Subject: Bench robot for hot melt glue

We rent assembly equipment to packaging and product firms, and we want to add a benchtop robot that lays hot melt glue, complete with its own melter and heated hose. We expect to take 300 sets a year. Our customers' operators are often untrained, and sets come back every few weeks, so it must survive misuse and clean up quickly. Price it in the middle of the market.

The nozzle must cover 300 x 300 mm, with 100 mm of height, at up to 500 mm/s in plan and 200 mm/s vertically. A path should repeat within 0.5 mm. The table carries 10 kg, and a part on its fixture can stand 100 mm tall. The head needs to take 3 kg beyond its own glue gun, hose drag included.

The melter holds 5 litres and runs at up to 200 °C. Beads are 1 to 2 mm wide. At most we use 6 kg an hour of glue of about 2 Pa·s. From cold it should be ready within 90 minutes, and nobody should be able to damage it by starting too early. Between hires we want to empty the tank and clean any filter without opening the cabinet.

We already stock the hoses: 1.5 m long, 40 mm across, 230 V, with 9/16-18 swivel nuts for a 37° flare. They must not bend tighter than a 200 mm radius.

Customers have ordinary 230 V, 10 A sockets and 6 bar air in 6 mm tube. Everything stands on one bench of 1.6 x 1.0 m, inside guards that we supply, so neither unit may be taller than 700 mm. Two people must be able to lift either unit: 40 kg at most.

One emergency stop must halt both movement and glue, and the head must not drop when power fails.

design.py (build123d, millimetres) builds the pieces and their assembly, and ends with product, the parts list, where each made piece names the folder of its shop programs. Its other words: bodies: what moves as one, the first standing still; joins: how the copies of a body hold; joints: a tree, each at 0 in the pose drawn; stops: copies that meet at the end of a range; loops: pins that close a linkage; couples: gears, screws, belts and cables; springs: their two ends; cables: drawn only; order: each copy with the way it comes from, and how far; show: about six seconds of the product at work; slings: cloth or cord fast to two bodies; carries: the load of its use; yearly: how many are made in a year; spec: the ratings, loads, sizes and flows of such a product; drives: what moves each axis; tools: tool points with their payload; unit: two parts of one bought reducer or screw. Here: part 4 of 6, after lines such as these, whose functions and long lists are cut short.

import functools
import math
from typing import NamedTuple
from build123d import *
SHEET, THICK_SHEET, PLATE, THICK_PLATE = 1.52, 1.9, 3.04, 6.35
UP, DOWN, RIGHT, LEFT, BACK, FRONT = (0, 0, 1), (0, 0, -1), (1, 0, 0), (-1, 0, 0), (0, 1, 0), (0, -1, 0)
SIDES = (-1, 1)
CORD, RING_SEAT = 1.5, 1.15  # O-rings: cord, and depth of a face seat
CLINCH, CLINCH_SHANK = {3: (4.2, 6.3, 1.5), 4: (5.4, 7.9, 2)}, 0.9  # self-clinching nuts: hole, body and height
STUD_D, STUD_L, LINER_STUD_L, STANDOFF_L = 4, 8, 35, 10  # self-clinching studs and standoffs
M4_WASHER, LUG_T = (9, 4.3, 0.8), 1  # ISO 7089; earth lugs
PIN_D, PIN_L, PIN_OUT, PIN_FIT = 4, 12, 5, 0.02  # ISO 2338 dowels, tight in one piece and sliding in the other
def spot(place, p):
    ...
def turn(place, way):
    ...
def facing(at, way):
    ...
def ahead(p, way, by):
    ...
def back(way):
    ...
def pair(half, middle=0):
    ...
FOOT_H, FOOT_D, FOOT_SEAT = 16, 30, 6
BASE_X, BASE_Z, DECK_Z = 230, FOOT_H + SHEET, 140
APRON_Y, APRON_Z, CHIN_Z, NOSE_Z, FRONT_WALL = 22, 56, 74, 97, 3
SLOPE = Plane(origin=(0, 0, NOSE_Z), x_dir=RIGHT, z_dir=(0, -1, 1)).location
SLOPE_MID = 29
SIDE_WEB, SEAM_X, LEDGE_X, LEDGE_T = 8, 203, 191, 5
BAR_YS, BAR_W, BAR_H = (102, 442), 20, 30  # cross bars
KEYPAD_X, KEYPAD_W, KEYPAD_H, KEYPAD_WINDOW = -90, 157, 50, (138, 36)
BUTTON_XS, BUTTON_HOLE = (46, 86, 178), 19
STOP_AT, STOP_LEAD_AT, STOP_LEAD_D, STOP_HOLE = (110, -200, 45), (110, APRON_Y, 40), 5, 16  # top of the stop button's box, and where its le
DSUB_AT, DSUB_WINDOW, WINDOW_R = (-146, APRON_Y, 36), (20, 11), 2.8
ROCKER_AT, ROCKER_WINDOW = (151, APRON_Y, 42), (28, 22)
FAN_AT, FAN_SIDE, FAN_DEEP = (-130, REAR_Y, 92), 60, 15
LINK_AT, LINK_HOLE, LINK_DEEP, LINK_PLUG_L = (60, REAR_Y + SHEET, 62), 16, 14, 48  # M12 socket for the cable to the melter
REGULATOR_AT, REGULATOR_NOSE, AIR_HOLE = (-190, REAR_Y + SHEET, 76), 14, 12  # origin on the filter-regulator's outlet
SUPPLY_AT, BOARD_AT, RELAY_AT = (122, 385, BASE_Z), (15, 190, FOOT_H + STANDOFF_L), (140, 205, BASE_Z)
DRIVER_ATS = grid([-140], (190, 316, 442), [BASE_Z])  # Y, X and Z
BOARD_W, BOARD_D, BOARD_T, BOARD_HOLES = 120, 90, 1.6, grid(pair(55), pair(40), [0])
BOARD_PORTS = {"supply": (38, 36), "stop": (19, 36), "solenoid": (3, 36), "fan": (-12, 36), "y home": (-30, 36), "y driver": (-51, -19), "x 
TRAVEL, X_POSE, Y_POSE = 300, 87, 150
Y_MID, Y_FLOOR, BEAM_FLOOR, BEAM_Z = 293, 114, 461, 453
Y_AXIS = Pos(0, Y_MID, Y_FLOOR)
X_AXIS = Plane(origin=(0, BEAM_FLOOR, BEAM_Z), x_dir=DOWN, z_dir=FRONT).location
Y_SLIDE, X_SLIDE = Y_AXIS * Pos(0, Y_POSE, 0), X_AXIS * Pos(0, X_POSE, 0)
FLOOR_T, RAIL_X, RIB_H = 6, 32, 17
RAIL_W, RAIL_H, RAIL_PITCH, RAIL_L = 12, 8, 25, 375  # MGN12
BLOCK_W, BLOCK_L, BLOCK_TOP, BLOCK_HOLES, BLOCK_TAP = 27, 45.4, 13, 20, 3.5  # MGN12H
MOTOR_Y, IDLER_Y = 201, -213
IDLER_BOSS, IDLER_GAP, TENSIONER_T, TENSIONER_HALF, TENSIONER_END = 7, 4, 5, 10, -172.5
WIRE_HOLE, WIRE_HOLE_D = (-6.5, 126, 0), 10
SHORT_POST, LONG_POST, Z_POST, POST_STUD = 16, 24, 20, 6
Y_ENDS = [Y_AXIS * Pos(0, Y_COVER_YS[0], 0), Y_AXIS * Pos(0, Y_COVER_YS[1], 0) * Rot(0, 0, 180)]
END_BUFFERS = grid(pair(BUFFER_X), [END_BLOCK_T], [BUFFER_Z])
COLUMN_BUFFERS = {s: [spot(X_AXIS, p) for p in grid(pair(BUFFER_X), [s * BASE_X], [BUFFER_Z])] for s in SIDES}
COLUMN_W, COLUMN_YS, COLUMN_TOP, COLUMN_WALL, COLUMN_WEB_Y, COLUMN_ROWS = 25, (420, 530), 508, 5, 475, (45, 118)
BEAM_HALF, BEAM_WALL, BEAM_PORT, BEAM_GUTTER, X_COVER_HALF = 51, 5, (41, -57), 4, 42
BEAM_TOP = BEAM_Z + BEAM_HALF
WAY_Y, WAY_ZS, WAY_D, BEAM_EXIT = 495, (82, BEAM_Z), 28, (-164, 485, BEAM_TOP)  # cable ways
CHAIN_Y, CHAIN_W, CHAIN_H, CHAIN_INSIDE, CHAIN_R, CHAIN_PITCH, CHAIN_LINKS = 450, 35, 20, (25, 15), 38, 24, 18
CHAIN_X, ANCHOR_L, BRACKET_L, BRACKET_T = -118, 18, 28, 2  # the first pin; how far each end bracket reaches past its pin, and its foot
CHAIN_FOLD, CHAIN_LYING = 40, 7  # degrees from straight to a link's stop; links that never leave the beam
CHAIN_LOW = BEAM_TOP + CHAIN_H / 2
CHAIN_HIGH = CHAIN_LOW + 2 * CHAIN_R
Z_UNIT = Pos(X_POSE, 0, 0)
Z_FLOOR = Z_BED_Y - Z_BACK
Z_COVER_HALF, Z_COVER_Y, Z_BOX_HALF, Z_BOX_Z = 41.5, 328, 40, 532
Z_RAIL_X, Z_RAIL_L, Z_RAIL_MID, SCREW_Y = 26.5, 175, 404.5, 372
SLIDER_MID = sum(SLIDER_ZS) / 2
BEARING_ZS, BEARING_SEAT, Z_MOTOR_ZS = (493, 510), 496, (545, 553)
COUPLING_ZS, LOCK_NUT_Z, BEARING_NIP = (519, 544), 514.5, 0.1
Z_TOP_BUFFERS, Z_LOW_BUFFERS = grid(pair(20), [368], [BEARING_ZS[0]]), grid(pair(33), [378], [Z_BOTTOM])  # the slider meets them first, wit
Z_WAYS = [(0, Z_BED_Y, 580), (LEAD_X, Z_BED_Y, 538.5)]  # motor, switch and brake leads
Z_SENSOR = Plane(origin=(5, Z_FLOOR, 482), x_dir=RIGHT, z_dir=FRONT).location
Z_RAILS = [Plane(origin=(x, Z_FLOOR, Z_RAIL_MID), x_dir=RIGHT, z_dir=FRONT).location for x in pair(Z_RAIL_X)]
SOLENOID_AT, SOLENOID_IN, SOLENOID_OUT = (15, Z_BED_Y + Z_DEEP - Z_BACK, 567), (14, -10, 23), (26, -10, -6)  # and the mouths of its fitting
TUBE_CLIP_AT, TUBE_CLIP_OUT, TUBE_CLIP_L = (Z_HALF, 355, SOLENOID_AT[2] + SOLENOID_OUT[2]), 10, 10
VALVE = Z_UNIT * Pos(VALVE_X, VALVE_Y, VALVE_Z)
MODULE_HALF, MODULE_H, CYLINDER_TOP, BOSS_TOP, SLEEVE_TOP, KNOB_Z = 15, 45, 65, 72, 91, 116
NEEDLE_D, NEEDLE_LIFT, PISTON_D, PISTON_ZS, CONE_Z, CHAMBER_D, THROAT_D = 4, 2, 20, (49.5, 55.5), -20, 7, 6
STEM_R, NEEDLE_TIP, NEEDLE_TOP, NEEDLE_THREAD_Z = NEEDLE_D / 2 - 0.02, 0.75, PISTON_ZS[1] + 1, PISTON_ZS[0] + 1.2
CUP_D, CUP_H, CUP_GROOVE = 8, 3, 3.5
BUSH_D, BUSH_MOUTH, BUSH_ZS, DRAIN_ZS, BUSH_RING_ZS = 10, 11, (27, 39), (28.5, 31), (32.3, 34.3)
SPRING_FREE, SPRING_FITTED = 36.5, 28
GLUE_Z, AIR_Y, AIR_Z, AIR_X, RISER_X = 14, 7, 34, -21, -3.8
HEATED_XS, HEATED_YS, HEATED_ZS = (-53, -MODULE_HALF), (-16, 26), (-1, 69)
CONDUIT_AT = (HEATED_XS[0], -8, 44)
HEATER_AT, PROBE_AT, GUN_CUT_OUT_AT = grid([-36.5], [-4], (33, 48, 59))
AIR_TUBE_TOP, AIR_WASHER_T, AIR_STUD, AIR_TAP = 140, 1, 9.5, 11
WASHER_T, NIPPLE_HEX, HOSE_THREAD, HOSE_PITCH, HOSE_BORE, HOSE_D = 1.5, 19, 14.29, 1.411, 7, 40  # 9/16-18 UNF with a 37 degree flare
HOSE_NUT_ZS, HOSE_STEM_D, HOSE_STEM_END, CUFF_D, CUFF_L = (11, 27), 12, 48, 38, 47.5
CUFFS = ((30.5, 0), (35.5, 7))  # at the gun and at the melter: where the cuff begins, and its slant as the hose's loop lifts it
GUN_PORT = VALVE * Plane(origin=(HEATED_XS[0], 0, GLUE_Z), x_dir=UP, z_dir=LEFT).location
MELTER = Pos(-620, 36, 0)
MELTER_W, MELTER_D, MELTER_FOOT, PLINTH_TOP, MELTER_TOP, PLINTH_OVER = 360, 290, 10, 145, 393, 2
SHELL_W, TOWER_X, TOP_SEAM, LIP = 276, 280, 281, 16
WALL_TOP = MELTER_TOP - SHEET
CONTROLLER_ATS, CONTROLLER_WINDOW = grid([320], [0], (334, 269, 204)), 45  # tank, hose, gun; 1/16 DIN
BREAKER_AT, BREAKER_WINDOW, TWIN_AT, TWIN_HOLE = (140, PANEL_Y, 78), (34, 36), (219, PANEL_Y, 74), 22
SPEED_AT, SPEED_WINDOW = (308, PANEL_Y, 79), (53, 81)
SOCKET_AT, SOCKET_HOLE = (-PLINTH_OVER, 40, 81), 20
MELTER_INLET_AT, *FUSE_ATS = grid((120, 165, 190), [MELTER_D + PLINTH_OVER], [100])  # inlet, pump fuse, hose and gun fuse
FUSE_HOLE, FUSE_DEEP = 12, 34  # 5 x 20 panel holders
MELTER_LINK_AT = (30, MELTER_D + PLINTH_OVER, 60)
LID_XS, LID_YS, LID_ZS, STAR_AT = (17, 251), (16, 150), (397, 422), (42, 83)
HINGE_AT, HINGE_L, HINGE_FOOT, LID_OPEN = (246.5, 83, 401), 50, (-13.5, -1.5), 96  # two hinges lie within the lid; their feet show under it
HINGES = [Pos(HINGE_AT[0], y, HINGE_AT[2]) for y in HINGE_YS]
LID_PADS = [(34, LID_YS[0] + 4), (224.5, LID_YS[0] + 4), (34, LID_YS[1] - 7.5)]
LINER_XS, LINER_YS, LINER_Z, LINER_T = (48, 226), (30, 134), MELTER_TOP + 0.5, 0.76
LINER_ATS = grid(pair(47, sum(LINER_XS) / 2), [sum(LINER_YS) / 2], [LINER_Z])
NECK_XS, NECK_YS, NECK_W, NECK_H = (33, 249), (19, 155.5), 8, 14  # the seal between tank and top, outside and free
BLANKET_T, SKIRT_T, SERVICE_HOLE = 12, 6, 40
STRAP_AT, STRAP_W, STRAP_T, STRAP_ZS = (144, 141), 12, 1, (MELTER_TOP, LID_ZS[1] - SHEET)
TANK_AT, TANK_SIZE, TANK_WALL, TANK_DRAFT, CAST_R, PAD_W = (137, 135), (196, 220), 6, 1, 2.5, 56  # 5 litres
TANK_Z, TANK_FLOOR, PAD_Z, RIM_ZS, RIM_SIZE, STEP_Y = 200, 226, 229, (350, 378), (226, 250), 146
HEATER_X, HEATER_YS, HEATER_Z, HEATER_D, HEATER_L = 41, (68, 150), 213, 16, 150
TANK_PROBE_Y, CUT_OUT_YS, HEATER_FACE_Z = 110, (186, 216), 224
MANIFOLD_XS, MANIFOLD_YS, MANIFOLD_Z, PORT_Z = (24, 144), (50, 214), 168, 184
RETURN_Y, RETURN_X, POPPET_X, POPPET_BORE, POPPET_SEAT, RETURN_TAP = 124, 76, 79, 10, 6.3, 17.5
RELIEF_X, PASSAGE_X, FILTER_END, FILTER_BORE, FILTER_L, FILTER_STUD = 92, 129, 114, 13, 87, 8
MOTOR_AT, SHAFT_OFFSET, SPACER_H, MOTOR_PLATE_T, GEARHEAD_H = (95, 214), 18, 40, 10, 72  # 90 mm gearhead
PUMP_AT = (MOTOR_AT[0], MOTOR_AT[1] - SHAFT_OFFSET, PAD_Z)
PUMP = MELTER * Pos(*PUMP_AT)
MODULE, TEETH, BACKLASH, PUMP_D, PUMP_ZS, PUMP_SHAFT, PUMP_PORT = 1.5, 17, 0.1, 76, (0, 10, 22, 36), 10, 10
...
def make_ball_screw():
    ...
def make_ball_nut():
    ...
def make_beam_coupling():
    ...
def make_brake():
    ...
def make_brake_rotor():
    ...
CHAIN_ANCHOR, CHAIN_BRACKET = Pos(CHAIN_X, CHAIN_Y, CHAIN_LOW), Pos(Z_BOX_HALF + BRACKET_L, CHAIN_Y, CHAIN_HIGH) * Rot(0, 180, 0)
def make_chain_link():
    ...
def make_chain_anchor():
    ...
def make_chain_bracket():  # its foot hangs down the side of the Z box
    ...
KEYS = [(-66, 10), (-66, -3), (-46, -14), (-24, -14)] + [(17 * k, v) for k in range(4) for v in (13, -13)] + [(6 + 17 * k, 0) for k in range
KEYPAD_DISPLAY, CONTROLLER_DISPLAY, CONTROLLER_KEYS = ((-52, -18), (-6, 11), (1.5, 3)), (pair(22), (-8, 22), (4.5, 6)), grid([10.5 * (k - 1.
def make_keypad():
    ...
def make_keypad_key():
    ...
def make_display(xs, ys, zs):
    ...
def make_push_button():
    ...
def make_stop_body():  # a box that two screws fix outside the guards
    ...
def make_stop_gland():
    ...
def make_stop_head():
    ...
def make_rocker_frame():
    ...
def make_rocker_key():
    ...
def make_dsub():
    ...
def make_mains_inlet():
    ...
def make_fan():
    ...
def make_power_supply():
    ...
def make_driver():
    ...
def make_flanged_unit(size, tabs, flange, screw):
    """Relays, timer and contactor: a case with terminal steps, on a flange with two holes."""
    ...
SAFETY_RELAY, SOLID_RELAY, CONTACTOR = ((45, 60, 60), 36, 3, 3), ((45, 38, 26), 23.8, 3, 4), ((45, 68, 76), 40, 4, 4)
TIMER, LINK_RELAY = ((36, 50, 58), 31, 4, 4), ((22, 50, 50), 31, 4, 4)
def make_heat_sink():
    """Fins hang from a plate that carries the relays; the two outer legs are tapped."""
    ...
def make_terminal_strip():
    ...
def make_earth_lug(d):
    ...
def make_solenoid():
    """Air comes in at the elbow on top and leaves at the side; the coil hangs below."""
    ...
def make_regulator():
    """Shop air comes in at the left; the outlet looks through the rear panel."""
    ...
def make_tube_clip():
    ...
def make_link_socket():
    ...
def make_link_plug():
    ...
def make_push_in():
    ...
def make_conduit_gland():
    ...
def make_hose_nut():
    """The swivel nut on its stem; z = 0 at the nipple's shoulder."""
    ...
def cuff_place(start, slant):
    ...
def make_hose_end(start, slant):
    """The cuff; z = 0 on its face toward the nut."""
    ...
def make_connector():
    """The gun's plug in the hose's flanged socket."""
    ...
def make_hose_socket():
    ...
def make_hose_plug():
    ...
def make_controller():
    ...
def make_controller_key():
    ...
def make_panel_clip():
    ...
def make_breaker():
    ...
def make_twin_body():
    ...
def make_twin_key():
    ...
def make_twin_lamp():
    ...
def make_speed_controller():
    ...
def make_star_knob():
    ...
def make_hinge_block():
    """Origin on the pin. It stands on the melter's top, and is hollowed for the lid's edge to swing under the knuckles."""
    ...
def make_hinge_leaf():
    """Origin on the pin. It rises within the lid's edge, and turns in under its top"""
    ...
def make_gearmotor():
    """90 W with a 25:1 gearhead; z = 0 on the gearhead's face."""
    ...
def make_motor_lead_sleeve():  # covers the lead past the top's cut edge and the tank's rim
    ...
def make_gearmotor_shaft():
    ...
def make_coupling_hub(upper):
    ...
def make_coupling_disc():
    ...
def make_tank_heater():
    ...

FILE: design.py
@piece
def make_screw_in(d, length, flats, high):
    """Probes, thermostats and plugs: a hexagon body on a threaded stud."""
    with BuildPart() as part:
        prism("z", hexagon(flats), (0, high))
        rods([(0, 0, 0)], DOWN, d, length)
    return part.part


@piece
def make_screen(collar, outer, bore, collar_l, length):
    with BuildPart() as part:
        turned([(bore / 2, 0), (collar / 2, 0), (collar / 2, collar_l), (outer / 2, collar_l), (outer / 2, length), (0, length), (0, length - 1), (bore / 2, length - 1)])
        blocks([Location((0, 0, (length + collar_l) / 2), (0, 0, a)) for a in (0, 60, 120)], (outer + 1, 1.6, length - collar_l - 3), CUT)
    return part.part


@piece
def make_glue_filter():
    """z = 0 on its shut end, which has the stud; the open end is free to slide."""
    r = FILTER_BORE / 2 - 0.1
    with BuildPart() as part:
        turned([(0, -FILTER_STUD), (3, -FILTER_STUD), (3, 0), (r, 0), (r, FILTER_L - 1.5), (r - 0.9, FILTER_L), (r - 1.5, FILTER_L), (r - 1.5, 4), (0, 4)])
        blocks([Location((0, 0, FILTER_L / 2 - 3), (0, 0, a)) for a in (0, 60, 120)], (FILTER_BORE + 1, 2.5, FILTER_L - 18), CUT)
    return part.part


def round_the_rim(grown):
    return oblong(*[pair(size / 2 + grown, middle) for size, middle in zip(RIM_SIZE, TANK_AT)], 6 + grown)


def neck(inward=0):
    return oblong(*[(low + inward, high - inward) for low, high in (NECK_XS, NECK_YS)], 20 - inward)


@piece
def make_jacket():
    zs = (PLINTH_TOP + SHEET, RIM_ZS[0] - CAST_R)
    with BuildPart() as part:
        loft([tank_outline(z, BLANKET_T) for z in zs])
        prism("z", round_the_rim(SKIRT_T), (zs[1] - SKIRT_T, RIM_ZS[1]))
        loft([tank_outline(z) for z in zs], mode=CUT)
        prism("z", round_the_rim(0), (zs[1], RIM_ZS[1]), CUT)
        block((0, HEATER_X + 10), (44, 230), (PLINTH_TOP, TANK_FLOOR + 2), CUT)
    return part.part


@piece
def make_top_blanket():  # covers rim and pump plate, outside the neck seal
    with BuildPart() as part:
        prism("z", outline(round_the_rim(SKIRT_T), neck()), (RIM_ZS[1], RIM_ZS[1] + BLANKET_T))
        rods([(x, y, RIM_ZS[1]) for x, y, _ in GEARMOTOR_SCREWS.seats], UP, MOTOR_SPACER[0], BLANKET_T, CUT)
        rods([(*PUMP_AT[:2], RIM_ZS[1])], UP, HUB_HOLE + 2, BLANKET_T, CUT)
    return part.part


@piece
def make_neck_seal():  # shuts the melt's room off from the wiring's; a channel that is open outward, drawn free
    low, wall = WALL_TOP - NECK_H, 2.5
    with BuildPart() as part:
        prism("z", outline(neck(), neck(NECK_W)), (low, WALL_TOP))
        prism("z", outline(neck(-1), neck(NECK_W - wall)), (low + wall, WALL_TOP - wall), CUT)
    return part.part


@piece
def make_lid_blanket():
    low, high = LINER_Z + LINER_T, LID_ZS[1] - SHEET
    with BuildPart() as part:
        block(*[(a + 2 * LINER_T, b - 2 * LINER_T) for a, b in (LINER_XS, LINER_YS)], (low, high))
        rods(LINER_ATS, UP, STUD_D, high - LINER_Z, CUT)
    return part.part


@piece
def make_floor_blanket():
    with BuildPart() as part:
        block((59, 215), (28, 242), (PLINTH_TOP, PLINTH_TOP + 12))
    return part.part


# ---------------------------------------------------------------- where things stand
AXES, SLIDES = (Y_AXIS, X_AXIS), (Y_SLIDE, X_SLIDE)
PULLEY = Pos(0, MOTOR_Y, 0) * Rot(0, 0, -90)
Z_SCREW = Z_UNIT * Pos(0, SCREW_Y, 0)
Z_MOTOR = Z_SCREW * Pos(0, 0, Z_MOTOR_ZS[1]) * Rot(180, 0, 0)
KEYPAD = SLOPE * Pos(KEYPAD_X, SLOPE_MID, 0)
BUTTONS, STOP = [SLOPE * Pos(x, SLOPE_MID, 0) for x in BUTTON_XS], Pos(*STOP_AT)
PORTS = (GUN_PORT, TANK_PORT)
GUN_CUFF, TANK_CUFF = [port * Pos(0, 0, WASHER_T) * cuff_place(*cuff) for port, cuff in zip(PORTS, CUFFS)]
FILTER_PORT, RETURN_PORT = [MELTER * facing((MANIFOLD_XS[0], y, PORT_Z), LEFT) for y in (DELIVERY[1], RETURN_Y)]
PASSAGE_PORTS = [MELTER * facing(p, back(way)) for p, way in PASSAGE_MOUTHS]
POPPET_Z = MANIFOLD_XS[0] - POPPET_X
HINGE = MELTER * Pos(*HINGE_AT)
EARTHS = {name: stud.place for name, stud in EARTH_STUDS.items()} | {"frame": FRAME_EARTH, "tank": MELTER * TANK_EARTH}
STRAP_ENDS = [stud.place * Pos(0, 0, STRAP_T) for stud in STRAP_STUDS]
LINKS = [facing(LINK_AT, BACK), MELTER * facing(MELTER_LINK_AT, BACK)]
POSTS = {  # by their length: at the front of Y and both ends of X, at the rear of Y, and under Z
    SHORT_POST: [Y_ENDS[0] * facing(p, BACK) for p in END_BUFFERS] + [facing(p, (-s, 0, 0)) for s in SIDES for p in COLUMN_BUFFERS[s]],
    LONG_POST: [Y_ENDS[1] * facing(p, BACK) for p in END_BUFFERS],
    Z_POST: [Z_UNIT * Pos(*p) for p in Z_LOW_BUFFERS]}
PINNED = {
    "Cross bar-1": BED_PINS.only(lambda x, y, z: y < Y_MID), "Cross bar-2": BED_PINS.only(lambda x, y, z: y > Y_MID),
    "Left side member-1": COLUMN_PINS[-1], "Right side member-1": COLUMN_PINS[1], "Carriage-1": Z_BED_PINS.moved(Z_UNIT)}
PINS = [(holder, p, pins.way) for holder, pins in [*PINNED.items(), *(("Beam-1", BEAM_PINS[s]) for s in SIDES)] for p in pins.seats]
FUSES = [MELTER * facing(p, BACK) for p in FUSE_ATS]
SHORT_MOTOR, LONG_MOTOR = 41, 56
GUN_SCREEN = (12.3, 7.5, 6, 5, 14)  # its collar has 0.5 of end play under the nipple

def chain_pins(x):
    """The chain's pins with the carriage moved by x: a pitch apart, along the beam, round the bend and back to the Z box."""
    def on_the_way(s):
        a = min(max(s - straight, 0) / CHAIN_R, math.pi)
        return CHAIN_X + min(s, straight) + CHAIN_R * math.sin(a) - max(s - straight - math.pi * CHAIN_R, 0), CHAIN_Y, CHAIN_LOW + CHAIN_R * (1 - math.cos(a))

    straight, end = CHAIN_LYING * CHAIN_PITCH, X_POSE + x + Z_BOX_HALF + BRACKET_L
    for _ in range(12):
        s, pins = 0, [on_the_way(0)]
        for _ in range(CHAIN_LINKS):
            for _ in range(8):
                s += CHAIN_PITCH - math.dist(on_the_way(s), pins[-1])
            pins.append(on_the_way(s))
        straight += (end - pins[-1][0]) / 2
    return pins


def chain_slopes(x=0):
    pins = chain_pins(x)
    return [math.degrees(math.atan2(b[2] - a[2], b[0] - a[0])) for a, b in zip(pins, pins[1:])]


def chain_folds(x=0):
    """The angle of each link that lifts to the one before it, by the link's number."""
    slopes = chain_slopes(x)
    return {k + 1: slopes[k] - slopes[k - 1] for k in range(CHAIN_LYING, CHAIN_LINKS)}


CHAIN = {k: Pos(*pin) * Rot(0, -slope, 0) for k, (pin, slope) in enumerate(zip(chain_pins(0), chain_slopes()), 1)}
FOLDS = chain_folds()


def link_body(k):
    return f"chain {k}" if k in FOLDS else "frame"


def panel(at):
    return Plane(origin=at, x_dir=RIGHT, z_dir=FRONT).location


def kit(tag, axis, slide, body):
    """The screws of one belt axis."""
    covered = lambda x, y, z: abs(y - (axis.inverse() * slide).position.Y) < BLOCK_L / 2 + 4
    fixed = {"rails": RAIL_SCREWS.only(lambda *p: not covered(*p)), "rails under blocks": RAIL_SCREWS.only(covered), "motor": MOTOR_SCREWS, "tensioner": TENSIONER_SCREWS, "idler": IDLER_SCREW, "switch": SENSOR_SCREWS.moved(SENSOR)}
    moving = {"blocks": BLOCK_SCREWS, "jaw": JAW_SCREWS, "belt": BELT_SCREWS, "flag": FLAG_SCREWS}
    return {**on("frame", axis, fixed, tag), **on(body, slide, moving, tag)}


def on(body, place, patterns, tag=""):
    return {tag + name: (screws.moved(place), body) for name, screws in patterns.items()}


def by_side(name, patterns):
    return {f"left {name}": patterns[-1], f"right {name}": patterns[1]}


FIXINGS = {
    **on("frame", Pos(), {
        **by_side("bars", BAR_SCREWS), **by_side("cheek", CHEEK_SCREWS), **by_side("column", COLUMN_SCREWS), **by_side("beam", BEAM_SCREWS),
        "decks": DECK_SCREWS, "bottom": BOTTOM_SCREWS, "feet": FOOT_SCREWS, "rear": REAR_SCREWS, "bed": BED_SCREWS, "keypad": KEYPAD_SCREWS, "socket": DSUB_SCREWS,
        "inlet": INLET_SCREWS.moved(INLET), "fan": FAN_SCREWS, "regulator": REGULATOR_SCREWS, "supply": SUPPLY_SCREWS, "drivers": DRIVER_SCREWS, "relay": RELAY_SCREWS, "board": BOARD_SCREWS,
        "frame earth": EARTH_SCREW.moved(FRAME_EARTH), "x cover": X_COVER_SCREWS, "beam cover": BEAM_COVER_SCREWS, "chain": CHAIN_SCREWS,
        **{f"{name} {k}": screws.moved(end) for k, end in enumerate(Y_ENDS, 1) for name, screws in (("end block", END_BLOCK_SCREWS), ("end plate", END_PLATE_SCREWS), ("y cover", COVER_SCREWS))},
        **{f"column cap {k}": CAP_SCREWS.moved(cap) for k, cap in enumerate(COLUMN_CAPS, 1)}}),
    **kit("y ", Y_AXIS, Y_SLIDE, "table"),
    **kit("x ", X_AXIS, X_SLIDE, "carriage"),
    **on("carriage", Z_UNIT, {
        "z bed": Z_BED_SCREWS, "z rails": Z_RAIL_SCREWS, "bearing block": BEARING_SCREWS, "retainer": RETAINER_SCREWS, "z motor plate": MOTOR_PLATE_SCREWS, "z motor": Z_MOTOR_SCREWS,
        "z switch": SENSOR_SCREWS.moved(Z_SENSOR), "top cap": TOP_CAP_SCREWS, "bottom cap": BOTTOM_CAP_SCREWS, "box floor": BOX_FLOOR_SCREWS, "z cover": Z_COVER_SCREWS,
        "brake": BRAKE_SCREWS.moved(BRAKE), "tube clip": TUBE_CLIP_SCREW.moved(Pos(*TUBE_CLIP_AT)), "solenoid": SOLENOID_SCREWS, "chain end": CHAIN_END_SCREWS}),
    **on("head", Z_UNIT, {"slider": SLIDER_SCREWS, "ball nut": NUT_SCREWS, "z flag": Z_FLAG_SCREWS, "z plate": Z_PLATE_SCREWS, "post": POST_SCREWS.moved(POST)}),
    **on("head", VALVE, {"cylinder": CYLINDER_SCREWS, "seat": SEAT_SCREWS, "module": MODULE_SCREWS, "clamp": CLAMP_SCREWS, "block cover": BLOCK_COVER_SCREW, "gun earth": GUN_EARTH_SCREW.moved(GUN_EARTH), "top fixing": FIX_SCREWS[0], "side fixing": FIX_SCREWS[1]}),
    **on("frame", MELTER, {
        **by_side("pan", PAN_SCREWS), "melter feet": MELTER_FOOT_SCREWS, "walls": WALL_SCREWS.only(lambda x, y, z: x < SHELL_W), "tower walls": WALL_SCREWS.only(lambda x, y, z: x > SHELL_W), "service panel": SERVICE_SCREWS, "partition": PARTITION_SCREWS, "louvre panel": LOUVRE_SCREWS,
        "top": TOP_SCREWS, "tower cap": TOWER_CAP_SCREWS, "tops rear": TOP_REAR_SCREWS, "hood": HOOD_SCREWS, **by_side("hood ends", HOOD_END_SCREWS),
        "hinge": HINGE_SCREWS, "breaker": BREAKER_SCREWS, "speed": SPEED_SCREWS, "melter inlet": INLET_SCREWS.moved(MELTER_INLET), "sink": SINK_SCREWS, "solid relays": SSR_SCREWS,
        "contactor": CONTACTOR_SCREWS, "timer": TIMER_SCREWS, "strip": STRIP_SCREWS, "tank earth": EARTH_SCREW.moved(TANK_EARTH), "tank": TANK_SCREWS, "manifold": MANIFOLD_SCREWS, "heaters": HEATER_SCREWS,
        "pump": PUMP_SCREWS.moved(Pos(*PUMP_AT)), "pump plate": PUMP_PLATE_SCREWS, "stay": STAY_SCREW, "guard": GUARD_SCREWS, "gearmotor": GEARMOTOR_SCREWS}),
    **on("lid", MELTER, {"star knob": STAR_SCREW}),
}
SCREW_KINDS = {screws.name: screws for screws, _ in FIXINGS.values()}


def screws_of(name):
    return [facing(ahead(p, s.way, s.sink), back(s.way)) * make_screw(s.head, s.d, s.length) for s, _ in FIXINGS.values() if s.name == name for p in s.seats]


def behind(screws, wall):
    """Where the nuts of a pattern stand."""
    return [facing(ahead(p, screws.way, screws.grip + wall), screws.way) for p in screws.seats]


def clinch_nuts(d):
    """Each clinch nut of a size: its panel, its place and the way that it looks."""
    return [(sheet, unit * at, turn(unit, screws.way)) for sheet, (unit, t, patterns) in CLINCHED.items() for screws in patterns if screws.d == d for at in behind(screws, t)]


def copies_in(fixing):
    """Names of the screws of one pattern."""
    mine, before = FIXINGS[fixing][0], list(FIXINGS.values())[:list(FIXINGS).index(fixing)]
    first = sum(len(s.seats) for s, _ in before if s.name == mine.name)
    return [f"{mine.name}-{first + k + 1}" for k in range(len(mine.seats))]


if __name__ == "__main__":
    assembly = Compound(children=[
        Pos() * make_front_panel(),  # Front panel-1
        *[Pos(x, 0, 0) * make_cheek() for x in (-BASE_X - THICK_SHEET, BASE_X)],  # Cheek
        Pos() * make_side_member(-1),  # Left side member-1
        Pos() * make_side_member(1),  # Right side member-1
        *[Pos(0, y, BAR_Z) * make_cross_bar() for y in BAR_YS],  # Cross bar
        *[Pos(s * DECK_AT[0], *DECK_AT[1:]) * Rot(0, 0, 90 - 90 * s) * make_deck_cover() for s in SIDES],  # Deck cover
        Pos() * make_bottom_panel(),  # Bottom panel-1
        Pos() * make_rear_panel(),  # Rear panel-1
        *[Pos(x, y, FOOT_H) * make_foot(FOOT_D, FOOT_H, FOOT_SEAT, 6) for x, y, _ in FOOT_SCREWS.seats],  # Robot foot
        KEYPAD * make_keypad(),  # Keypad-1
        *[KEYPAD * Pos(*p) * make_keypad_key() for p in KEYS],  # Keypad key
        KEYPAD * make_display(*KEYPAD_DISPLAY),  # Keypad display-1
        *[at * make_push_button() for at in BUTTONS],  # Push button
        *[at * Pos(0, 0, -FRONT_WALL - 3) * make_nut(22, BUTTON_HOLE, 3) for at in BUTTONS],  # Button nut
        STOP * make_stop_body(),  # Stop switch-1
        STOP * make_stop_head(),  # Stop mushroom-1
        panel(STOP_LEAD_AT) * make_stop_gland(),  # Stop gland-1
        panel(STOP_LEAD_AT) * Pos(0, 0, -FRONT_WALL - 3) * make_nut(19, STOP_HOLE, 3),  # Stop nut-1
        panel(ROCKER_AT) * make_rocker_frame(),  # Mains switch-1
        panel(ROCKER_AT) * make_rocker_key(),  # Mains rocker-1
        panel(DSUB_AT) * make_dsub(),  # Pendant socket-1
        INLET * make_mains_inlet(),  # Robot inlet-1
        MELTER * MELTER_INLET * make_mains_inlet(),  # Melter inlet-1
        Pos(*FAN_AT) * make_fan(),  # Fan-1
        Pos(*REGULATOR_AT) * make_regulator(),  # Air regulator-1
        *[at * make_link_socket() for at in LINKS],  # Link socket
        *[at * Pos(0, 0, -t - 3) * make_nut(19, LINK_HOLE, 3) for at, t in zip(LINKS, (SHEET, THICK_SHEET))],  # Link nut
        *[at * make_link_plug() for at in LINKS],  # Link plug
        Pos(*SUPPLY_AT) * make_power_supply(),  # Power supply-1
        *[Pos(*p) * make_driver() for p in DRIVER_ATS],  # Stepper driver
        Pos(*RELAY_AT) * make_flanged_unit(*SAFETY_RELAY),  # Safety relay-1
        Pos(*BOARD_AT) * make_motion_board(),  # Motion board-1
        *[Pos(x, y, FOOT_H) * make_ring(CLINCH[3][0], 3, STANDOFF_L) for x, y, _ in BOARD_SCREWS.seats],  # Standoff
        *[facing(p, UP) * make_ring(*M4_WASHER) for p in SUPPLY_SCREWS.seats],  # Supply washer
        *[at * make_nut(5.5, 3, 2.4) for fixing, t in (("inlet", SHEET), ("melter inlet", THICK_SHEET), ("speed", THICK_SHEET)) for at in behind(FIXINGS[fixing][0], t)],  # Nut M3
        *[at * make_clinch_nut(3) for _, at, _ in clinch_nuts(3)],  # Clinch nut M3
        *[at * make_clinch_nut(4) for _, at, _ in clinch_nuts(4)],  # Clinch nut M4
        *[stud.place * Pos(0, 0, -stud.t) * make_stud(STUD_L) for stud in STUDS["Clinch stud"]],  # Clinch stud
        *[stud.place * Pos(0, 0, -stud.t) * make_stud(LINER_STUD_L) for stud in STUDS["Liner stud"]],  # Liner stud
        *[at * make_earth_lug(4) for at in EARTHS.values()],  # Earth lug
        *[stud.place * Pos(0, 0, LUG_T) * make_nut(7, STUD_D, 3.2) for stud in EARTH_STUDS.values()],  # Earth nut
        Y_AXIS * make_y_bed(),  # Y bed-1
        Y_AXIS * make_y_cover(),  # Y cover-1
        *[end * make_end_block() for end in Y_ENDS],  # End block
        *[end * make_end_plate() for end in Y_ENDS],  # End plate
        Y_SLIDE * make_saddle(),  # Saddle-1
        *[axis * Pos(x, 0, RIB_H) * make_rail(RAIL_L) for axis in AXES for x in pair(RAIL_X)],  # Rail
        *[slide * Pos(x, 0, RIB_H) * make_rail_block() for slide in SLIDES for x in pair(RAIL_X)],  # Rail block
        *[at * make_buffer() for at in [at * Pos(0, 0, length) for length, places in POSTS.items() for at in places] + [Z_UNIT * facing(p, DOWN) for p in Z_TOP_BUFFERS]],  # Buffer
        *[at * make_buffer_post(SHORT_POST) for at in POSTS[SHORT_POST]],  # Buffer post
        *[at * make_buffer_post(LONG_POST) for at in POSTS[LONG_POST]],  # Long buffer post
        *[at * make_buffer_post(Z_POST) for at in POSTS[Z_POST]],  # Z buffer post
        *[facing(ahead(p, way, PIN_OUT - PIN_L), way) * make_dowel() for _, p, way in PINS],  # Dowel
        *[axis * Pos(0, MOTOR_Y, -FLOOR_T) * make_stepper(LONG_MOTOR) for axis in AXES],  # Stepper
        *[axis * PULLEY * Pos(0, 0, -FLOOR_T) * make_stepper_rotor(LONG_MOTOR) for axis in AXES],  # Stepper rotor
        *[axis * PULLEY * make_pulley() for axis in AXES],  # Pulley
        *[axis * PULLEY * facing((-8.5, 0, PULLEY_SCREW_Z), LEFT) * make_set_screw(4, 5) for axis in AXES],  # Pulley set screw
        *[axis * make_belt() for axis in AXES],  # Belt
        *[at * make_grommet(WIRE_HOLE_D, FLOOR_T) for at in [axis * Pos(*WIRE_HOLE) for axis in AXES] + [Z_UNIT * facing(p, BACK) for p in Z_WAYS]],  # Grommet
        facing((SIDE_WEB - BASE_X, WAY_Y, WAY_ZS[0]), RIGHT) * make_grommet(WAY_D, SIDE_WEB + COLUMN_WALL),  # Base grommet-1
        *[at * make_grommet(WAY_D, BEAM_WALL) for at in (facing((-BASE_X, WAY_Y, WAY_ZS[1]), RIGHT), Pos(*BEAM_EXIT))],  # Beam grommet
        *[axis * make_tensioner() for axis in AXES],  # Tensioner
        *[axis * Pos(0, IDLER_Y, 0) * make_idler() for axis in AXES],  # Idler
        *[axis * Pos(0, IDLER_Y, IDLER_BOSS + z) * make_ring(8.5, 5, 5) for axis in AXES for z in (0, 5 + IDLER_GAP)],  # Idler inner ring
        *[axis * Pos(0, IDLER_Y, IDLER_BOSS + z) * make_ring(16, 8.56, 5) for axis in AXES for z in (0, 5 + IDLER_GAP)],  # Idler outer ring
        *[axis * Pos(0, IDLER_Y, IDLER_BOSS + 5) * make_spacer(*IDLER_SPACER) for axis in AXES],  # Idler spacer
        *[slide * make_belt_jaw() for slide in SLIDES],  # Belt jaw
        *[slide * make_belt_plate() for slide in SLIDES],  # Belt plate
        *[slide * make_home_flag() for slide in SLIDES],  # Home flag
        *[at * make_home_switch() for at in (Y_AXIS * SENSOR, X_AXIS * SENSOR, Z_UNIT * Z_SENSOR)],  # Home switch
        Pos() * make_column(-1),  # Left column-1
        Pos() * make_column(1),  # Right column-1
        *[at * make_column_cap() for at in COLUMN_CAPS],  # Column cap
        X_AXIS * make_beam(),  # Beam-1
        Pos() * make_x_cover(),  # X cover-1
        Pos() * make_beam_cover(),  # Beam cover-1
        X_SLIDE * make_carriage(),  # Carriage-1
        CHAIN_ANCHOR * make_chain_anchor(),  # Chain anchor-1
        *[at * make_chain_link() for at in CHAIN.values()],  # Cable chain link
        Z_UNIT * CHAIN_BRACKET * make_chain_bracket(),  # Chain bracket-1
        Z_UNIT * make_z_bed(),  # Z bed-1
        Z_UNIT * make_z_box(),  # Z box-1
        Z_UNIT * make_z_top_cap(),  # Z top cap-1
        Z_UNIT * make_z_bottom_cap(),  # Z bottom cap-1
        Z_UNIT * make_z_box_floor(),  # Z box floor-1
        Z_UNIT * make_z_cover(),  # Z cover-1
        *[Z_UNIT * at * make_rail(Z_RAIL_L) for at in Z_RAILS],  # Z rail
        *[Z_UNIT * at * Pos(0, SLIDER_MID - Z_RAIL_MID, 0) * make_rail_block() for at in Z_RAILS],  # Z rail block
        Z_UNIT * make_z_slider(),  # Z slider-1
        Z_UNIT * make_z_flag(),  # Z flag-1
        Z_UNIT * make_bearing_block(),  # Bearing block-1
        Z_UNIT * make_retainer(),  # Retainer-1
        Z_UNIT * make_z_motor_plate(),  # Z motor plate-1

        Z_SCREW * make_ball_screw(),  # Ball screw-1
        Z_SCREW * make_ball_nut(),  # Ball nut-1
        *[Z_SCREW * Pos(0, 0, BEARING_SEAT + z) * make_ring(12.5, 8, 7) for z in (0, 7)],  # Screw inner ring
        *[Z_SCREW * Pos(0, 0, BEARING_SEAT + z) * make_ring(22, 12.56, 7) for z in (0, 7)],  # Screw outer ring
        Z_SCREW * Pos(0, 0, BEARING_ZS[1]) * make_spacer(*SCREW_SPACER),  # Screw spacer-1
        Z_SCREW * Pos(0, 0, LOCK_NUT_Z) * make_nut(13, 8, 4),  # Screw lock nut-1
        Z_SCREW * make_beam_coupling(),  # Z coupling-1
        Z_MOTOR * make_stepper(SHORT_MOTOR),  # Z stepper-1
        Z_MOTOR * make_stepper_rotor(SHORT_MOTOR),  # Z stepper rotor-1
        Z_UNIT * BRAKE * make_brake(),  # Z brake-1
        Z_UNIT * BRAKE * make_brake_rotor(),  # Z brake rotor-1
        Z_UNIT * Pos(*SOLENOID_AT) * make_solenoid(),  # Solenoid valve-1
        Z_UNIT * Pos(*TUBE_CLIP_AT) * make_tube_clip(),  # Tube clip-1
        Z_UNIT * make_z_plate(),  # Z plate-1
        Z_UNIT * POST * make_post_foot(),  # Post foot-1
        Z_UNIT * POST * make_valve_post(),  # Valve post-1
        VALVE * make_valve_clamp(),  # Valve clamp-1
        VALVE * make_thermal_spacer(),  # Thermal spacer-1
        VALVE * make_heated_block(),  # Heated block-1
        VALVE * make_block_cover(),  # Block cover-1
        VALVE * facing(HEATER_AT, BACK) * make_ring(9.96, 0, 25),  # Gun heater-1
        VALVE * facing((HEATER_AT[0] - 4.98 - 10, 14, HEATER_AT[2]), LEFT) * make_set_screw(3, 10),  # Heater set screw-1
        VALVE * facing(PROBE_AT, FRONT) * make_screw_in(4, 10, 6, 3),  # Gun probe-1
        VALVE * facing(GUN_CUT_OUT_AT, FRONT) * make_screw_in(3, 4.5, 10, 6),  # Gun cut-out-1
        VALVE * GUN_EARTH * make_earth_lug(3),  # Gun earth lug-1
        VALVE * facing(CONDUIT_AT, LEFT) * make_conduit_gland(),  # Conduit gland-1
        *[VALVE * Pos(AIR_X, AIR_Y, z) * make_ring(10, 8.2, AIR_WASHER_T) for z in (HEATED_ZS[1], AIR_TUBE_TOP - AIR_WASHER_T)],  # Air washer
        VALVE * Pos(AIR_X, AIR_Y, HEATED_ZS[1] + AIR_WASHER_T) * make_air_tube(),  # Air tube-1
        VALVE * Pos(AIR_X, AIR_Y, AIR_TUBE_TOP) * make_push_in(),  # Air fitting-1
        VALVE * make_module_body(),  # Module body-1
        VALVE * make_cylinder(),  # Air cylinder-1
        VALVE * make_needle(),  # Needle-1
        VALVE * make_piston(),  # Piston-1
        VALVE * make_stem_bush(),  # Stem bush-1
        VALVE * make_seal_gland(),  # Seal gland-1
        *[VALVE * at * make_u_cup() for at in (Pos(0, 0, BUSH_ZS[0] - CUP_H), facing((0, 0, BUSH_ZS[1] - CUP_GROOVE + CUP_H), DOWN))],  # U-cup
        VALVE * Pos(0, 0, sum(BUSH_RING_ZS) / 2) * make_o_ring(7),  # Bush ring-1
        VALVE * make_spring_sleeve(),  # Spring sleeve-1
        VALVE * Pos(0, 0, NEEDLE_TOP + NEEDLE_LIFT) * make_ring(4, 0, 65),  # Stroke screw-1
        VALVE * make_stroke_knob(),  # Stroke knob-1
        VALVE * Pos(0, 0, SLEEVE_TOP) * make_spring(*SPRINGS["Knob spring"]),  # Knob spring-1
        *[at * make_spring(*SPRINGS["Closing spring"]) for at in (VALVE * Pos(0, 0, PISTON_ZS[1]), RETURN_PORT * Pos(0, 0, POPPET_Z + 12))],  # Closing spring
        VALVE * make_valve_seat(),  # Valve seat-1
        VALVE * make_nozzle(),  # Nozzle-1
        VALVE * make_nozzle_nut(),  # Nozzle nut-1
        VALVE * Pos(0, 0, sum(PISTON_ZS) / 2) * make_o_ring(17),  # Piston ring-1
        VALVE * Pos(0, 0, MODULE_H + RING_SEAT / 2) * make_o_ring(21),  # Cylinder ring-1
        *[VALVE * facing((RING_SEAT / 2 - MODULE_HALF, y, z), RIGHT) * make_o_ring(5) for y, z in ((0, GLUE_Z), (AIR_Y, AIR_Z))],  # Port ring
        *[at * make_o_ring(10) for at in (VALVE * Pos(0, 0, RING_SEAT / 2), PUMP * Pos(PUMP_X, -PUMP_PORT, RING_SEAT / 2), *(MELTER * Pos(*p, TANK_Z - RING_SEAT / 2) for p in (DELIVERY, (RETURN_X, RETURN_Y))))],  # Face ring
        GUN_PORT * Pos(0, 0, GUN_SCREEN[3] - 16) * Rot(180, 0, 0) * make_screen(*GUN_SCREEN),  # Inlet screen-1
        *[at * make_ring(18, 14.2, WASHER_T) for at in PORTS],  # Nipple washer
        *[at * Pos(0, 0, WASHER_T) * make_hose_nipple() for at in PORTS],  # Hose nipple
        *[at * Pos(0, 0, WASHER_T) * make_hose_nut() for at in PORTS],  # Hose nut
        GUN_CUFF * make_hose_end(*CUFFS[0]),  # Hose end-1
        TANK_CUFF * make_hose_end(*CUFFS[1]),  # Melter hose end-1
        CONNECTOR * make_connector(),  # Gun connector-1
        MELTER * make_plinth(),  # Plinth-1
        MELTER * make_pan(),  # Pan-1
        *[MELTER * Pos(x, y, MELTER_FOOT) * make_foot(24, MELTER_FOOT, 4, 4) for x, y, _ in MELTER_FOOT_SCREWS.seats],  # Melter foot
        MELTER * make_shell_wall(False),  # Front wall-1
        MELTER * make_shell_wall(True),  # Rear wall-1
        MELTER * make_tower_wall(False),  # Tower front-1
        MELTER * make_tower_wall(True),  # Tower rear-1
        MELTER * make_service_panel(),  # Service panel-1
        *[MELTER * facing(p, LEFT) * make_blanking_plug() for p in SERVICE_HOLES],  # Blanking plug
        MELTER * make_partition(),  # Partition-1
        MELTER * make_louvre_panel(),  # Louvre panel-1
        MELTER * make_shell_top(),  # Shell top-1
        MELTER * make_tower_cap(),  # Tower cap-1
        MELTER * make_lid(),  # Lid-1
        MELTER * make_lid_blanket(),  # Lid blanket-1
        MELTER * make_lid_liner(),  # Lid liner-1
        *[MELTER * facing(p, DOWN) * make_nut(7, STUD_D, 3.2) for p in LINER_ATS],  # Liner nut
        MELTER * make_lid_strap(),  # Lid strap-1
        *[at * make_ring(*M4_WASHER) for at in STRAP_ENDS],  # Strap washer
        *[at * Pos(0, 0, M4_WASHER[2]) * make_nut(7, STUD_D, 3.2) for at in STRAP_ENDS],  # Strap nut
        *[MELTER * at * make_hinge_block() for at in HINGES],  # Fixed leaf
        *[MELTER * at * make_hinge_leaf() for at in HINGES],  # Lid leaf
        *[stud.place * Pos(0, 0, -stud.t) * make_stud(STUD_L) for stud in STUDS["Hinge stud"]],  # Hinge stud
        *[stud.place * Pos(0, 0, SHEET) * make_nut(7, STUD_D, 3.2) for stud in STUDS["Hinge stud"]],  # Hinge nut
        MELTER * Pos(*STAR_AT, LID_ZS[1]) * make_star_knob(),  # Star knob-1
        *[MELTER * Pos(x, y, MELTER_TOP) * make_ring(16, 0, LID_ZS[0] - MELTER_TOP) for x, y in LID_PADS],  # Lid pad
        MELTER * make_hood(),  # Hood-1
        *[MELTER * at * make_hood_end() for at in HOOD_ENDS],  # Hood end
        *[at * make_fuse_holder() for at in FUSES],  # Fuse holder
        *[at * Pos(0, 0, -THICK_SHEET - 3) * make_nut(14, FUSE_HOLE, 3) for at in FUSES],  # Fuse nut
        MELTER * Pos(*PLINTH_WAYS[0][:2], PLINTH_TOP) * make_grommet(PLINTH_WAYS[0][2], THICK_SHEET),  # Tank grommet-1
        MELTER * Pos(*PLINTH_WAYS[1][:2], PLINTH_TOP) * make_grommet(PLINTH_WAYS[1][2], THICK_SHEET),  # Motor grommet-1
        MELTER * Pos(*PLINTH_WAYS[2][:2], PLINTH_TOP) * make_grommet(PLINTH_WAYS[2][2], THICK_SHEET),  # Tower grommet-1
        *[MELTER * panel(at) * make_controller() for at in CONTROLLER_ATS],  # Temperature controller
        *[MELTER * panel(at) * make_display(*CONTROLLER_DISPLAY) for at in CONTROLLER_ATS],  # Controller display
        *[MELTER * panel(at) * Pos(*p) * make_controller_key() for at in CONTROLLER_ATS for p in CONTROLLER_KEYS],  # Controller key
        *[MELTER * panel(at) * make_panel_clip() for at in CONTROLLER_ATS],  # Panel clip
        MELTER * panel(BREAKER_AT) * make_breaker(),  # Breaker-1
        MELTER * panel(TWIN_AT) * make_twin_body(),  # Twin button-1
        MELTER * panel(TWIN_AT) * Rot(0, 0, 180) * make_twin_key(),  # Start key-1
        MELTER * panel(TWIN_AT) * make_twin_key(),  # Stop key-1
        MELTER * panel(TWIN_AT) * make_twin_lamp(),  # Pump lamp-1
        MELTER * panel(TWIN_AT) * Pos(0, 0, -THICK_SHEET - 5) * make_nut(27, TWIN_HOLE, 5),  # Twin nut-1
        MELTER * panel(SPEED_AT) * make_speed_controller(),  # Speed controller-1
        MELTER * facing(SOCKET_AT, LEFT) * make_hose_socket(),  # Hose socket-1
        MELTER * facing(SOCKET_AT, LEFT) * Pos(0, 0, -THICK_SHEET - 4) * make_nut(24, SOCKET_HOLE, 4),  # Socket nut-1
        MELTER * facing(SOCKET_AT, LEFT) * make_hose_plug(),  # Hose plug-1
        MELTER * Pos(*SINK_AT) * make_heat_sink(),  # Heat sink-1
        *[MELTER * Pos(*p) * make_flanged_unit(*SOLID_RELAY) for p in SSR_ATS],  # Heater relay
        MELTER * Pos(*CONTACTOR_AT) * make_flanged_unit(*CONTACTOR),  # Contactor-1
        MELTER * Pos(*TIMER_AT) * make_flanged_unit(*TIMER),  # Soak timer-1
        MELTER * Pos(*LINK_RELAY_AT) * make_flanged_unit(*LINK_RELAY),  # Link relay-1
        MELTER * Pos(*STRIP_AT) * make_terminal_strip(),  # Terminal strip-1
        MELTER * make_tank(),  # Tank-1
        *[MELTER * Pos(x, y, PLINTH_TOP) * make_spacer(*TANK_POST) for x, y, _ in TANK_SCREWS.seats],  # Tank post
        MELTER * make_jacket(),  # Tank jacket-1
        MELTER * make_floor_blanket(),  # Floor blanket-1
        MELTER * make_top_blanket(),  # Top blanket-1
        MELTER * make_neck_seal(),  # Neck seal-1
        *[MELTER * Pos(HEATER_X, y, HEATER_Z) * make_tank_heater() for y in HEATER_YS],  # Tank heater
        MELTER * facing((HEATER_X, TANK_PROBE_Y, HEATER_Z), LEFT) * make_screw_in(6, 12, 10, 8),  # Tank probe-1
        MELTER * facing((HEATER_X, CUT_OUT_YS[0], HEATER_Z), LEFT) * make_screw_in(4, 6, 16, 10),  # Cut-out-1
        MELTER * facing((HEATER_X, CUT_OUT_YS[1], HEATER_Z), LEFT) * make_screw_in(4, 6, 16, 10),  # Warm-up thermostat-1
        MELTER * make_manifold(),  # Manifold-1
        FILTER_PORT * Pos(0, 0, WASHER_T - 12) * Rot(180, 0, 0) * make_glue_filter(),  # Glue filter-1
        FILTER_PORT * make_ring(26, 20.2, WASHER_T),  # Filter washer-1
        FILTER_PORT * Pos(0, 0, WASHER_T) * make_filter_plug(),  # Filter plug-1
        *[at * make_ring(20, 16.2, WASHER_T) for at in PASSAGE_PORTS],  # Passage washer
        *[at * Pos(0, 0, WASHER_T) * make_screw_in(16, 12, 19, 7) for at in PASSAGE_PORTS],  # Passage plug
        RETURN_PORT * Pos(0, 0, POPPET_Z) * Rot(180, 0, 0) * make_poppet(),  # Return poppet-1
        RETURN_PORT * Pos(0, 0, POPPET_Z + 9) * make_o_ring(7),  # Poppet ring-1
        RETURN_PORT * Pos(0, 0, POPPET_Z + 12 + SPRING_FITTED + 30) * make_set_screw(16, 30),  # Pressure screw-1
        RETURN_PORT * make_nut(24, 16, 8),  # Pressure lock nut-1
        PUMP * make_pump_base(),  # Pump base-1
        PUMP * make_pump_ring(),  # Pump ring-1
        PUMP * make_pump_cover(),  # Pump cover-1
        *[PUMP * Pos(*p, 2) * make_ring(5, 0, 32) for p in DOWELS],  # Pump dowel
        PUMP * make_pump_gear(True),  # Drive gear-1
        PUMP * Pos(CENTRES, 0, 0) * make_pump_gear(False),  # Idler gear-1
        PUMP * make_pump_shaft(),  # Pump shaft-1
        PUMP * Pos(CENTRES, 0, 0) * make_idler_pin(),  # Idler pin-1
        PUMP * make_key(KEY_ZS[0]),  # Gear key-1
        PUMP * make_key(KEY_ZS[1]),  # Coupling key-1
        PUMP * make_coupling_hub(False),  # Pump coupling-1
        PUMP * make_coupling_disc(),  # Coupling disc-1
        PUMP * make_coupling_hub(True),  # Motor coupling-1
        *[PUMP * facing((0, -r - 6, z), FRONT) * make_set_screw(5, 6) for r, z in zip((JOURNAL_R, OUTPUT_D / 2 - 0.01), HUB_SCREW_ZS)],  # Coupling set screw
        PUMP * Pos(STAY_X, 0, 0) * make_pump_stay(),  # Pump stay-1
        MELTER * make_pump_plate(),  # Pump plate-1
        MELTER * make_pump_guard(),  # Pump guard-1
        *[MELTER * Pos(x, y, RIM_ZS[1]) * make_spacer(*MOTOR_SPACER) for x, y, _ in GEARMOTOR_SCREWS.seats],  # Motor spacer
        MELTER * Pos(*MOTOR_AT, GEARHEAD_Z) * make_gearmotor(),  # Gearmotor-1
        PUMP * make_gearmotor_shaft(),  # Gearmotor shaft-1
        MELTER * make_motor_lead_sleeve(),  # Motor lead sleeve-1
        *screws_of("Button screw M3x6"),  # Button screw M3x6
        *screws_of("Button screw M3x8"),  # Button screw M3x8
        *screws_of("Button screw M3x10"),  # Button screw M3x10
        *screws_of("Button screw M4x5"),  # Button screw M4x5
        *screws_of("Button screw M4x8"),  # Button screw M4x8
        *screws_of("Button screw M4x10"),  # Button screw M4x10
        *screws_of("Cap screw M3x8"),  # Cap screw M3x8
        *screws_of("Cap screw M3x10"),  # Cap screw M3x10
        *screws_of("Cap screw M3x16"),  # Cap screw M3x16
        *screws_of("Cap screw M3x25"),  # Cap screw M3x25
        *screws_of("Cap screw M3x35"),  # Cap screw M3x35
        *screws_of("Cap screw M4x10"),  # Cap screw M4x10
        *screws_of("Cap screw M4x12"),  # Cap screw M4x12
        *screws_of("Cap screw M4x16"),  # Cap screw M4x16
        *screws_of("Cap screw M4x25"),  # Cap screw M4x25
        *screws_of("Cap screw M4x40"),  # Cap screw M4x40
        *screws_of("Cap screw M5x16"),  # Cap screw M5x16
        *screws_of("Cap screw M5x20"),  # Cap screw M5x20
        *screws_of("Cap screw M5x25"),  # Cap screw M5x25
        *screws_of("Cap screw M6x12"),  # Cap screw M6x12
        *screws_of("Cap screw M6x16"),  # Cap screw M6x16
        *screws_of("Cap screw M6x45"),  # Cap screw M6x45
        *screws_of("Cap screw M6x70"),  # Cap screw M6x70
        *screws_of("Cap screw M8x120"),  # Cap screw M8x120
        *screws_of("Earthing screw M3x6"),  # Earthing screw M3x6
        *screws_of("Earthing screw M3x8"),  # Earthing screw M3x8
        *screws_of("Earthing screw M4x10"),  # Earthing screw M4x10
        *screws_of("Sunk screw M3x8"),  # Sunk screw M3x8
        *screws_of("Sunk screw M3x12"),  # Sunk screw M3x12
        *screws_of("Sunk screw M4x12"),  # Sunk screw M4x12
        *screws_of("Sunk screw M5x16"),  # Sunk screw M5x16
        *screws_of("Sunk screw M5x20"),  # Sunk screw M5x20
        *screws_of("Sunk screw M6x20"),  # Sunk screw M6x20
    ])


# ---------------------------------------------------------------- the product
def each(name, *numbers):
    return [f"{name}-{k}" for k in numbers or (1,)]


def one(*names):
    return [f"{name}-1" for name in names]


def made(material, finish, *threads, **more):
    return {"material": material, "finish": finish, **({"threads": list(threads)} if threads else {}), **more}


def bought(name, finish, grams, *threads, **more):
    return {"bought": name, "finish": finish, "grams": grams, **({"threads": list(threads)} if threads else {}), **more}


def carried(body):
    return [name for fixing, (_, its) in FIXINGS.items() if its == body for name in copies_in(fixing)]


def put(copies, way=UP, travel=40, **more):
    return {"put": [copies] if isinstance(copies, str) else copies, "from": way, "travel": travel, **more}


def led(copies, *moves):
    return {"put": [copies] if isinstance(copies, str) else copies, "path": list(moves)}


def laid(copies, how):
    return {"put": [copies] if isinstance(copies, str) else copies, "in_place": how}


def drive(*fixings, **more):
    return [put(copies_in(name), back(s.way), s.length + s.sink + 2, **more) for name in fixings for s in [FIXINGS[name][0]]]


def pushed(copies, way, by):
    return {name: ahead((0, 0, 0), way, by) for name in copies}


def group(name, *steps):
    return {"group": name, "steps": list(steps)}


def clinched(sheet):
    """The clinch nuts and studs of a panel, each with the way that it is pressed in from."""
    nuts = [(f"Clinch nut M{d}-{k}", way) for d in CLINCH for k, (its, _, way) in enumerate(clinch_nuts(d), 1) if its == sheet]
    return nuts + [(f"{name}-{k}", turn(stud.place, DOWN)) for name, studs in STUDS.items() for k, stud in enumerate(studs, 1) if stud.panel == sheet]


def dowelled(holder):
    """Presses a piece's dowels in."""
    mine = [(f"Dowel-{k}", way) for k, (its, _, way) in enumerate(PINS, 1) if its == holder]
    return [put([name for name, its in mine if its == way], way, 10) for way in dict.fromkeys(way for _, way in mine)]


def pressed(sheet):
    """A panel, and what is pressed into it."""
    parts = clinched(sheet)
    return [put(sheet), *[put([name for name, its in parts if its == way], way, 10) for way in dict.fromkeys(way for _, way in parts)]]


def fitted(sheet, way, travel):
    return [group(sheet.lower(), *pressed(sheet)), put("@" + sheet.lower(), way, travel)]


def lug(name):
    return f"Earth lug-{list(EARTHS).index(name) + 1}"


def earthed(*names):
    return [put(copy, turn(EARTHS[name], UP), 10) for name in names for copy in (lug(name), lug(name).replace("lug", "nut"))]


def buffered(post, first_post, first_buffer, way):
    return [put(each(post, first_post, first_post + 1), way, 10), put(each("Buffer", first_buffer, first_buffer + 1), way, 10)]


def belt_axis_steps(tag, k, axis, bed, slide):
    """Builds one belt axis on its bed; k is 1 for Y and 2 for X."""
    out, across, along, two, n = turn(axis, UP), turn(axis, RIGHT), turn(axis, BACK), (2 * k - 1, 2 * k), lambda name: f"{name}-{k}"
    bearing = lambda i: [f"Idler inner ring-{i}", f"Idler outer ring-{i}"]
    return [
        put(bed), *[put([f"Rail-{i}", f"Rail block-{i}"], out, 60) for i in two], *drive(tag + "rails"), *drive(tag + "rails under blocks", aside=pushed(each("Rail block", *two), along, -60)),
        put([n("Stepper"), n("Stepper rotor")], back(out), 100), *drive(tag + "motor"),
        put(n("Grommet"), out, 30), put(n("Home switch"), out, 50), *drive(tag + "switch"), put(n("Tensioner"), out, 50), *drive(tag + "tensioner"),
        group(tag + "idler", put(n("Idler")), put(bearing(two[0]), out, 25), put(n("Idler spacer"), out, 20), put(bearing(two[1]), out, 15)),
        group(tag + "jaw", put(n("Belt jaw")), put(n("Home flag"), back(across), 10), *drive(tag + "flag")),
        group(tag + "belt", put(n("Pulley")), put(f"@{tag}idler", out, 40), laid(n("Belt"), "wound"), put(f"@{tag}jaw", out, 40), put(n("Belt plate"), across, 20), *drive(tag + "belt")),
        put(f"@{tag}belt", out, 50), *drive(tag + "idler"), put(n("Pulley set screw"), along, 12), put(slide, out, 50), *drive(tag + "blocks", tag + "jaw")]


def lead(d, *way, place=Pos(), finish="black rubber", body="frame"):
    """A cable along corners, each rounded to over three diameters; a body's name holds for the corners after it."""
    corners, through = [], []
    for item in way:
        if isinstance(item, str):
            body = item
        else:
            corners.append((body, Vector(spot(place, item))))
    for k, (body, p) in enumerate(corners):
        before, after = (p - corners[k - 1][1] if k else None), (corners[k + 1][1] - p if k + 1 < len(corners) else None)
        if before is None or after is None:
            through.append((body, p, (after if before is None else before).normalized()))
            continue
        cut = 3.5 * d * math.tan(math.radians(before.get_angle(after)) / 2)
        cut = min(max(cut, d), before.length * (0.95 if k == 1 else 0.49), after.length * (0.95 if k == len(corners) - 2 else 0.49))
        through += [(body, p - before.normalized() * cut, before.normalized()), (body, p + after.normalized() * cut, after.normalized())]
    return free_lead(d, finish, *through)


def free_lead(d, finish, *through):
    return {"d": d, "finish": finish, "through": [[body, [round(v, 2) for v in p], [round(v, 4) for v in Vector(way).normalized()]] for body, p, way in through]}


# The conduit bows forward, and so has the length for the far end of X with Z down.
CONDUIT = [("head", spot(VALVE, ahead(CONDUIT_AT, LEFT, 17)), LEFT), ("head", (-42, 174, 326), (-0.48, -0.82, 0.17)), ("frame", (-143, 74, 361), (-0.95, 0.07, 0.39)), ("frame", (-201, 116, 388), (-0.53, 0.8, 0.35)),
           ("frame", spot(CONNECTOR, (0, 0, 0)), turn(CONNECTOR, UP))]


def gun_core(d, finish, j, k, *start):
    """A core from its terminal in the heated block, through gland and conduit, to the gun's connector; j and k place it in the bundle."""
    inside = lead(d, *start, *[(x, CONDUIT_AT[1] + j, CONDUIT_AT[2] + k) for x in (-44, CONDUIT_AT[0])], place=VALVE, body="head")["through"]
    return free_lead(d, finish, *inside, *[(body, Vector(p) + (0, j, k), way) for body, p, way in CONDUIT])


def board(port, height):
    """The two corners by which a lead rises from its header on the motion board."""
    x, y, z = spot(Pos(*BOARD_AT), (*BOARD_PORTS[port], BOARD_T))
    return (x, y, z), (x, y, height)


def terminal(k, row, height):
    x, y = STRIP_AT[0] + 12 * k - 66, STRIP_AT[1] + 7 * row
    return (x, y, PAN_Z + 14), (x, y, height)


def fuse_tag(fuse, k):
    """The two corners by which a lead reaches one of a fuse holder's tags."""
    x, y, z = ahead(FUSE_ATS[fuse], FRONT, FUSE_DEEP)
    return (x + 5 * k - 2.5, y - 20, z), (x + 5 * k - 2.5, y, z)


def up_the_column(y, outer=False):
    """Leads rise through the left column in two layers."""
    out = 5.7 * outer
    x, low, high = -BASE_X - 13 - out, WAY_ZS[0] - out, BEAM_Z + out
    return (-190, y, low), (x, y, low), (x, y, high), (-204 - out, y, high)


def through_the_chain(d, k, before, after, finish="black rubber"):
    """A lead that goes on out of the beam and along the chain into the Z box; k is its place across the chain."""
    x, y = BEAM_EXIT[0] + 0.3 * k, BEAM_EXIT[1] + 0.8 * k
    fixed = lead(d, *before, (x - 3, y + 3, BEAM_TOP - 20), (x + 1, y - 2, CHAIN_LOW + 3), spot(CHAIN_ANCHOR, (0.3 * k - ANCHOR_L - 9, k, 0)), spot(CHAIN[CHAIN_LYING], (CHAIN_PITCH / 2, k, 0)))
    carried_along = [(link_body(n), spot(CHAIN[n], (CHAIN_PITCH / 2, k, 0)), turn(CHAIN[n], RIGHT)) for n in FOLDS]
    moving = lead(d, spot(Z_UNIT * CHAIN_BRACKET, (CHAIN_PITCH / 2, k, 0)), *after, body="carriage")
    return free_lead(d, finish, *fixed["through"], *carried_along, *moving["through"])


def into_the_z_bed(k, x):
    """From the chain down the Z box, through the lower grommet and into the bearing block's notch."""
    z = Z_WAYS[1][2]
    return [spot(Z_UNIT, p) for p in ((x, CHAIN_Y + k, CHAIN_HIGH), (x, CHAIN_Y + k - 4, z), (x, Z_FLOOR - 10, z + 0.6), (x, Z_FLOOR - 3, BEARING_ZS[1]))]


def bond(start, end, *between):
    """An earth wire in the melter, from one stud's lug to another's."""
    (a, b), (d, c) = [[spot(EARTH_STUDS[name].at, (0, 8.5, z)) for z in (3.6, 16)] for name in (start, end)]
    return 3, EARTH_WIRE, a, b, *between, c, d


DRIVER_X, DRIVER_Z, SUPPLY_Y = DRIVER_ATS[0][0] + 38, BASE_Z + 17, SUPPLY_AT[1] - 107.5
Y_DRIVER, X_DRIVER, Z_DRIVER = [y for _, y, _ in DRIVER_ATS]
HOSE_ENDS = [spot(at, (0, 0, CUFF_L)) for at in (GUN_CUFF, TANK_CUFF)]
SOLENOID, CLIPPED = Z_UNIT * Pos(*SOLENOID_AT), spot(Z_UNIT, ahead(TUBE_CLIP_AT, RIGHT, TUBE_CLIP_OUT))
EXTRUDED, MILLED, FORMED, STEEL = "aluminium 6063-T6", "aluminium 6061-T6", "aluminium 5052-H32", "steel DC01"
SILVER, WHITE, RED, PALE, GREY, BLACK, EARTH_WIRE = "#d9dadd paint", "#eeeef2 paint", "#d81e28 paint", "#dfe3e0 paint", "#74777a paint", "black plastic", "#b8c820 rubber"
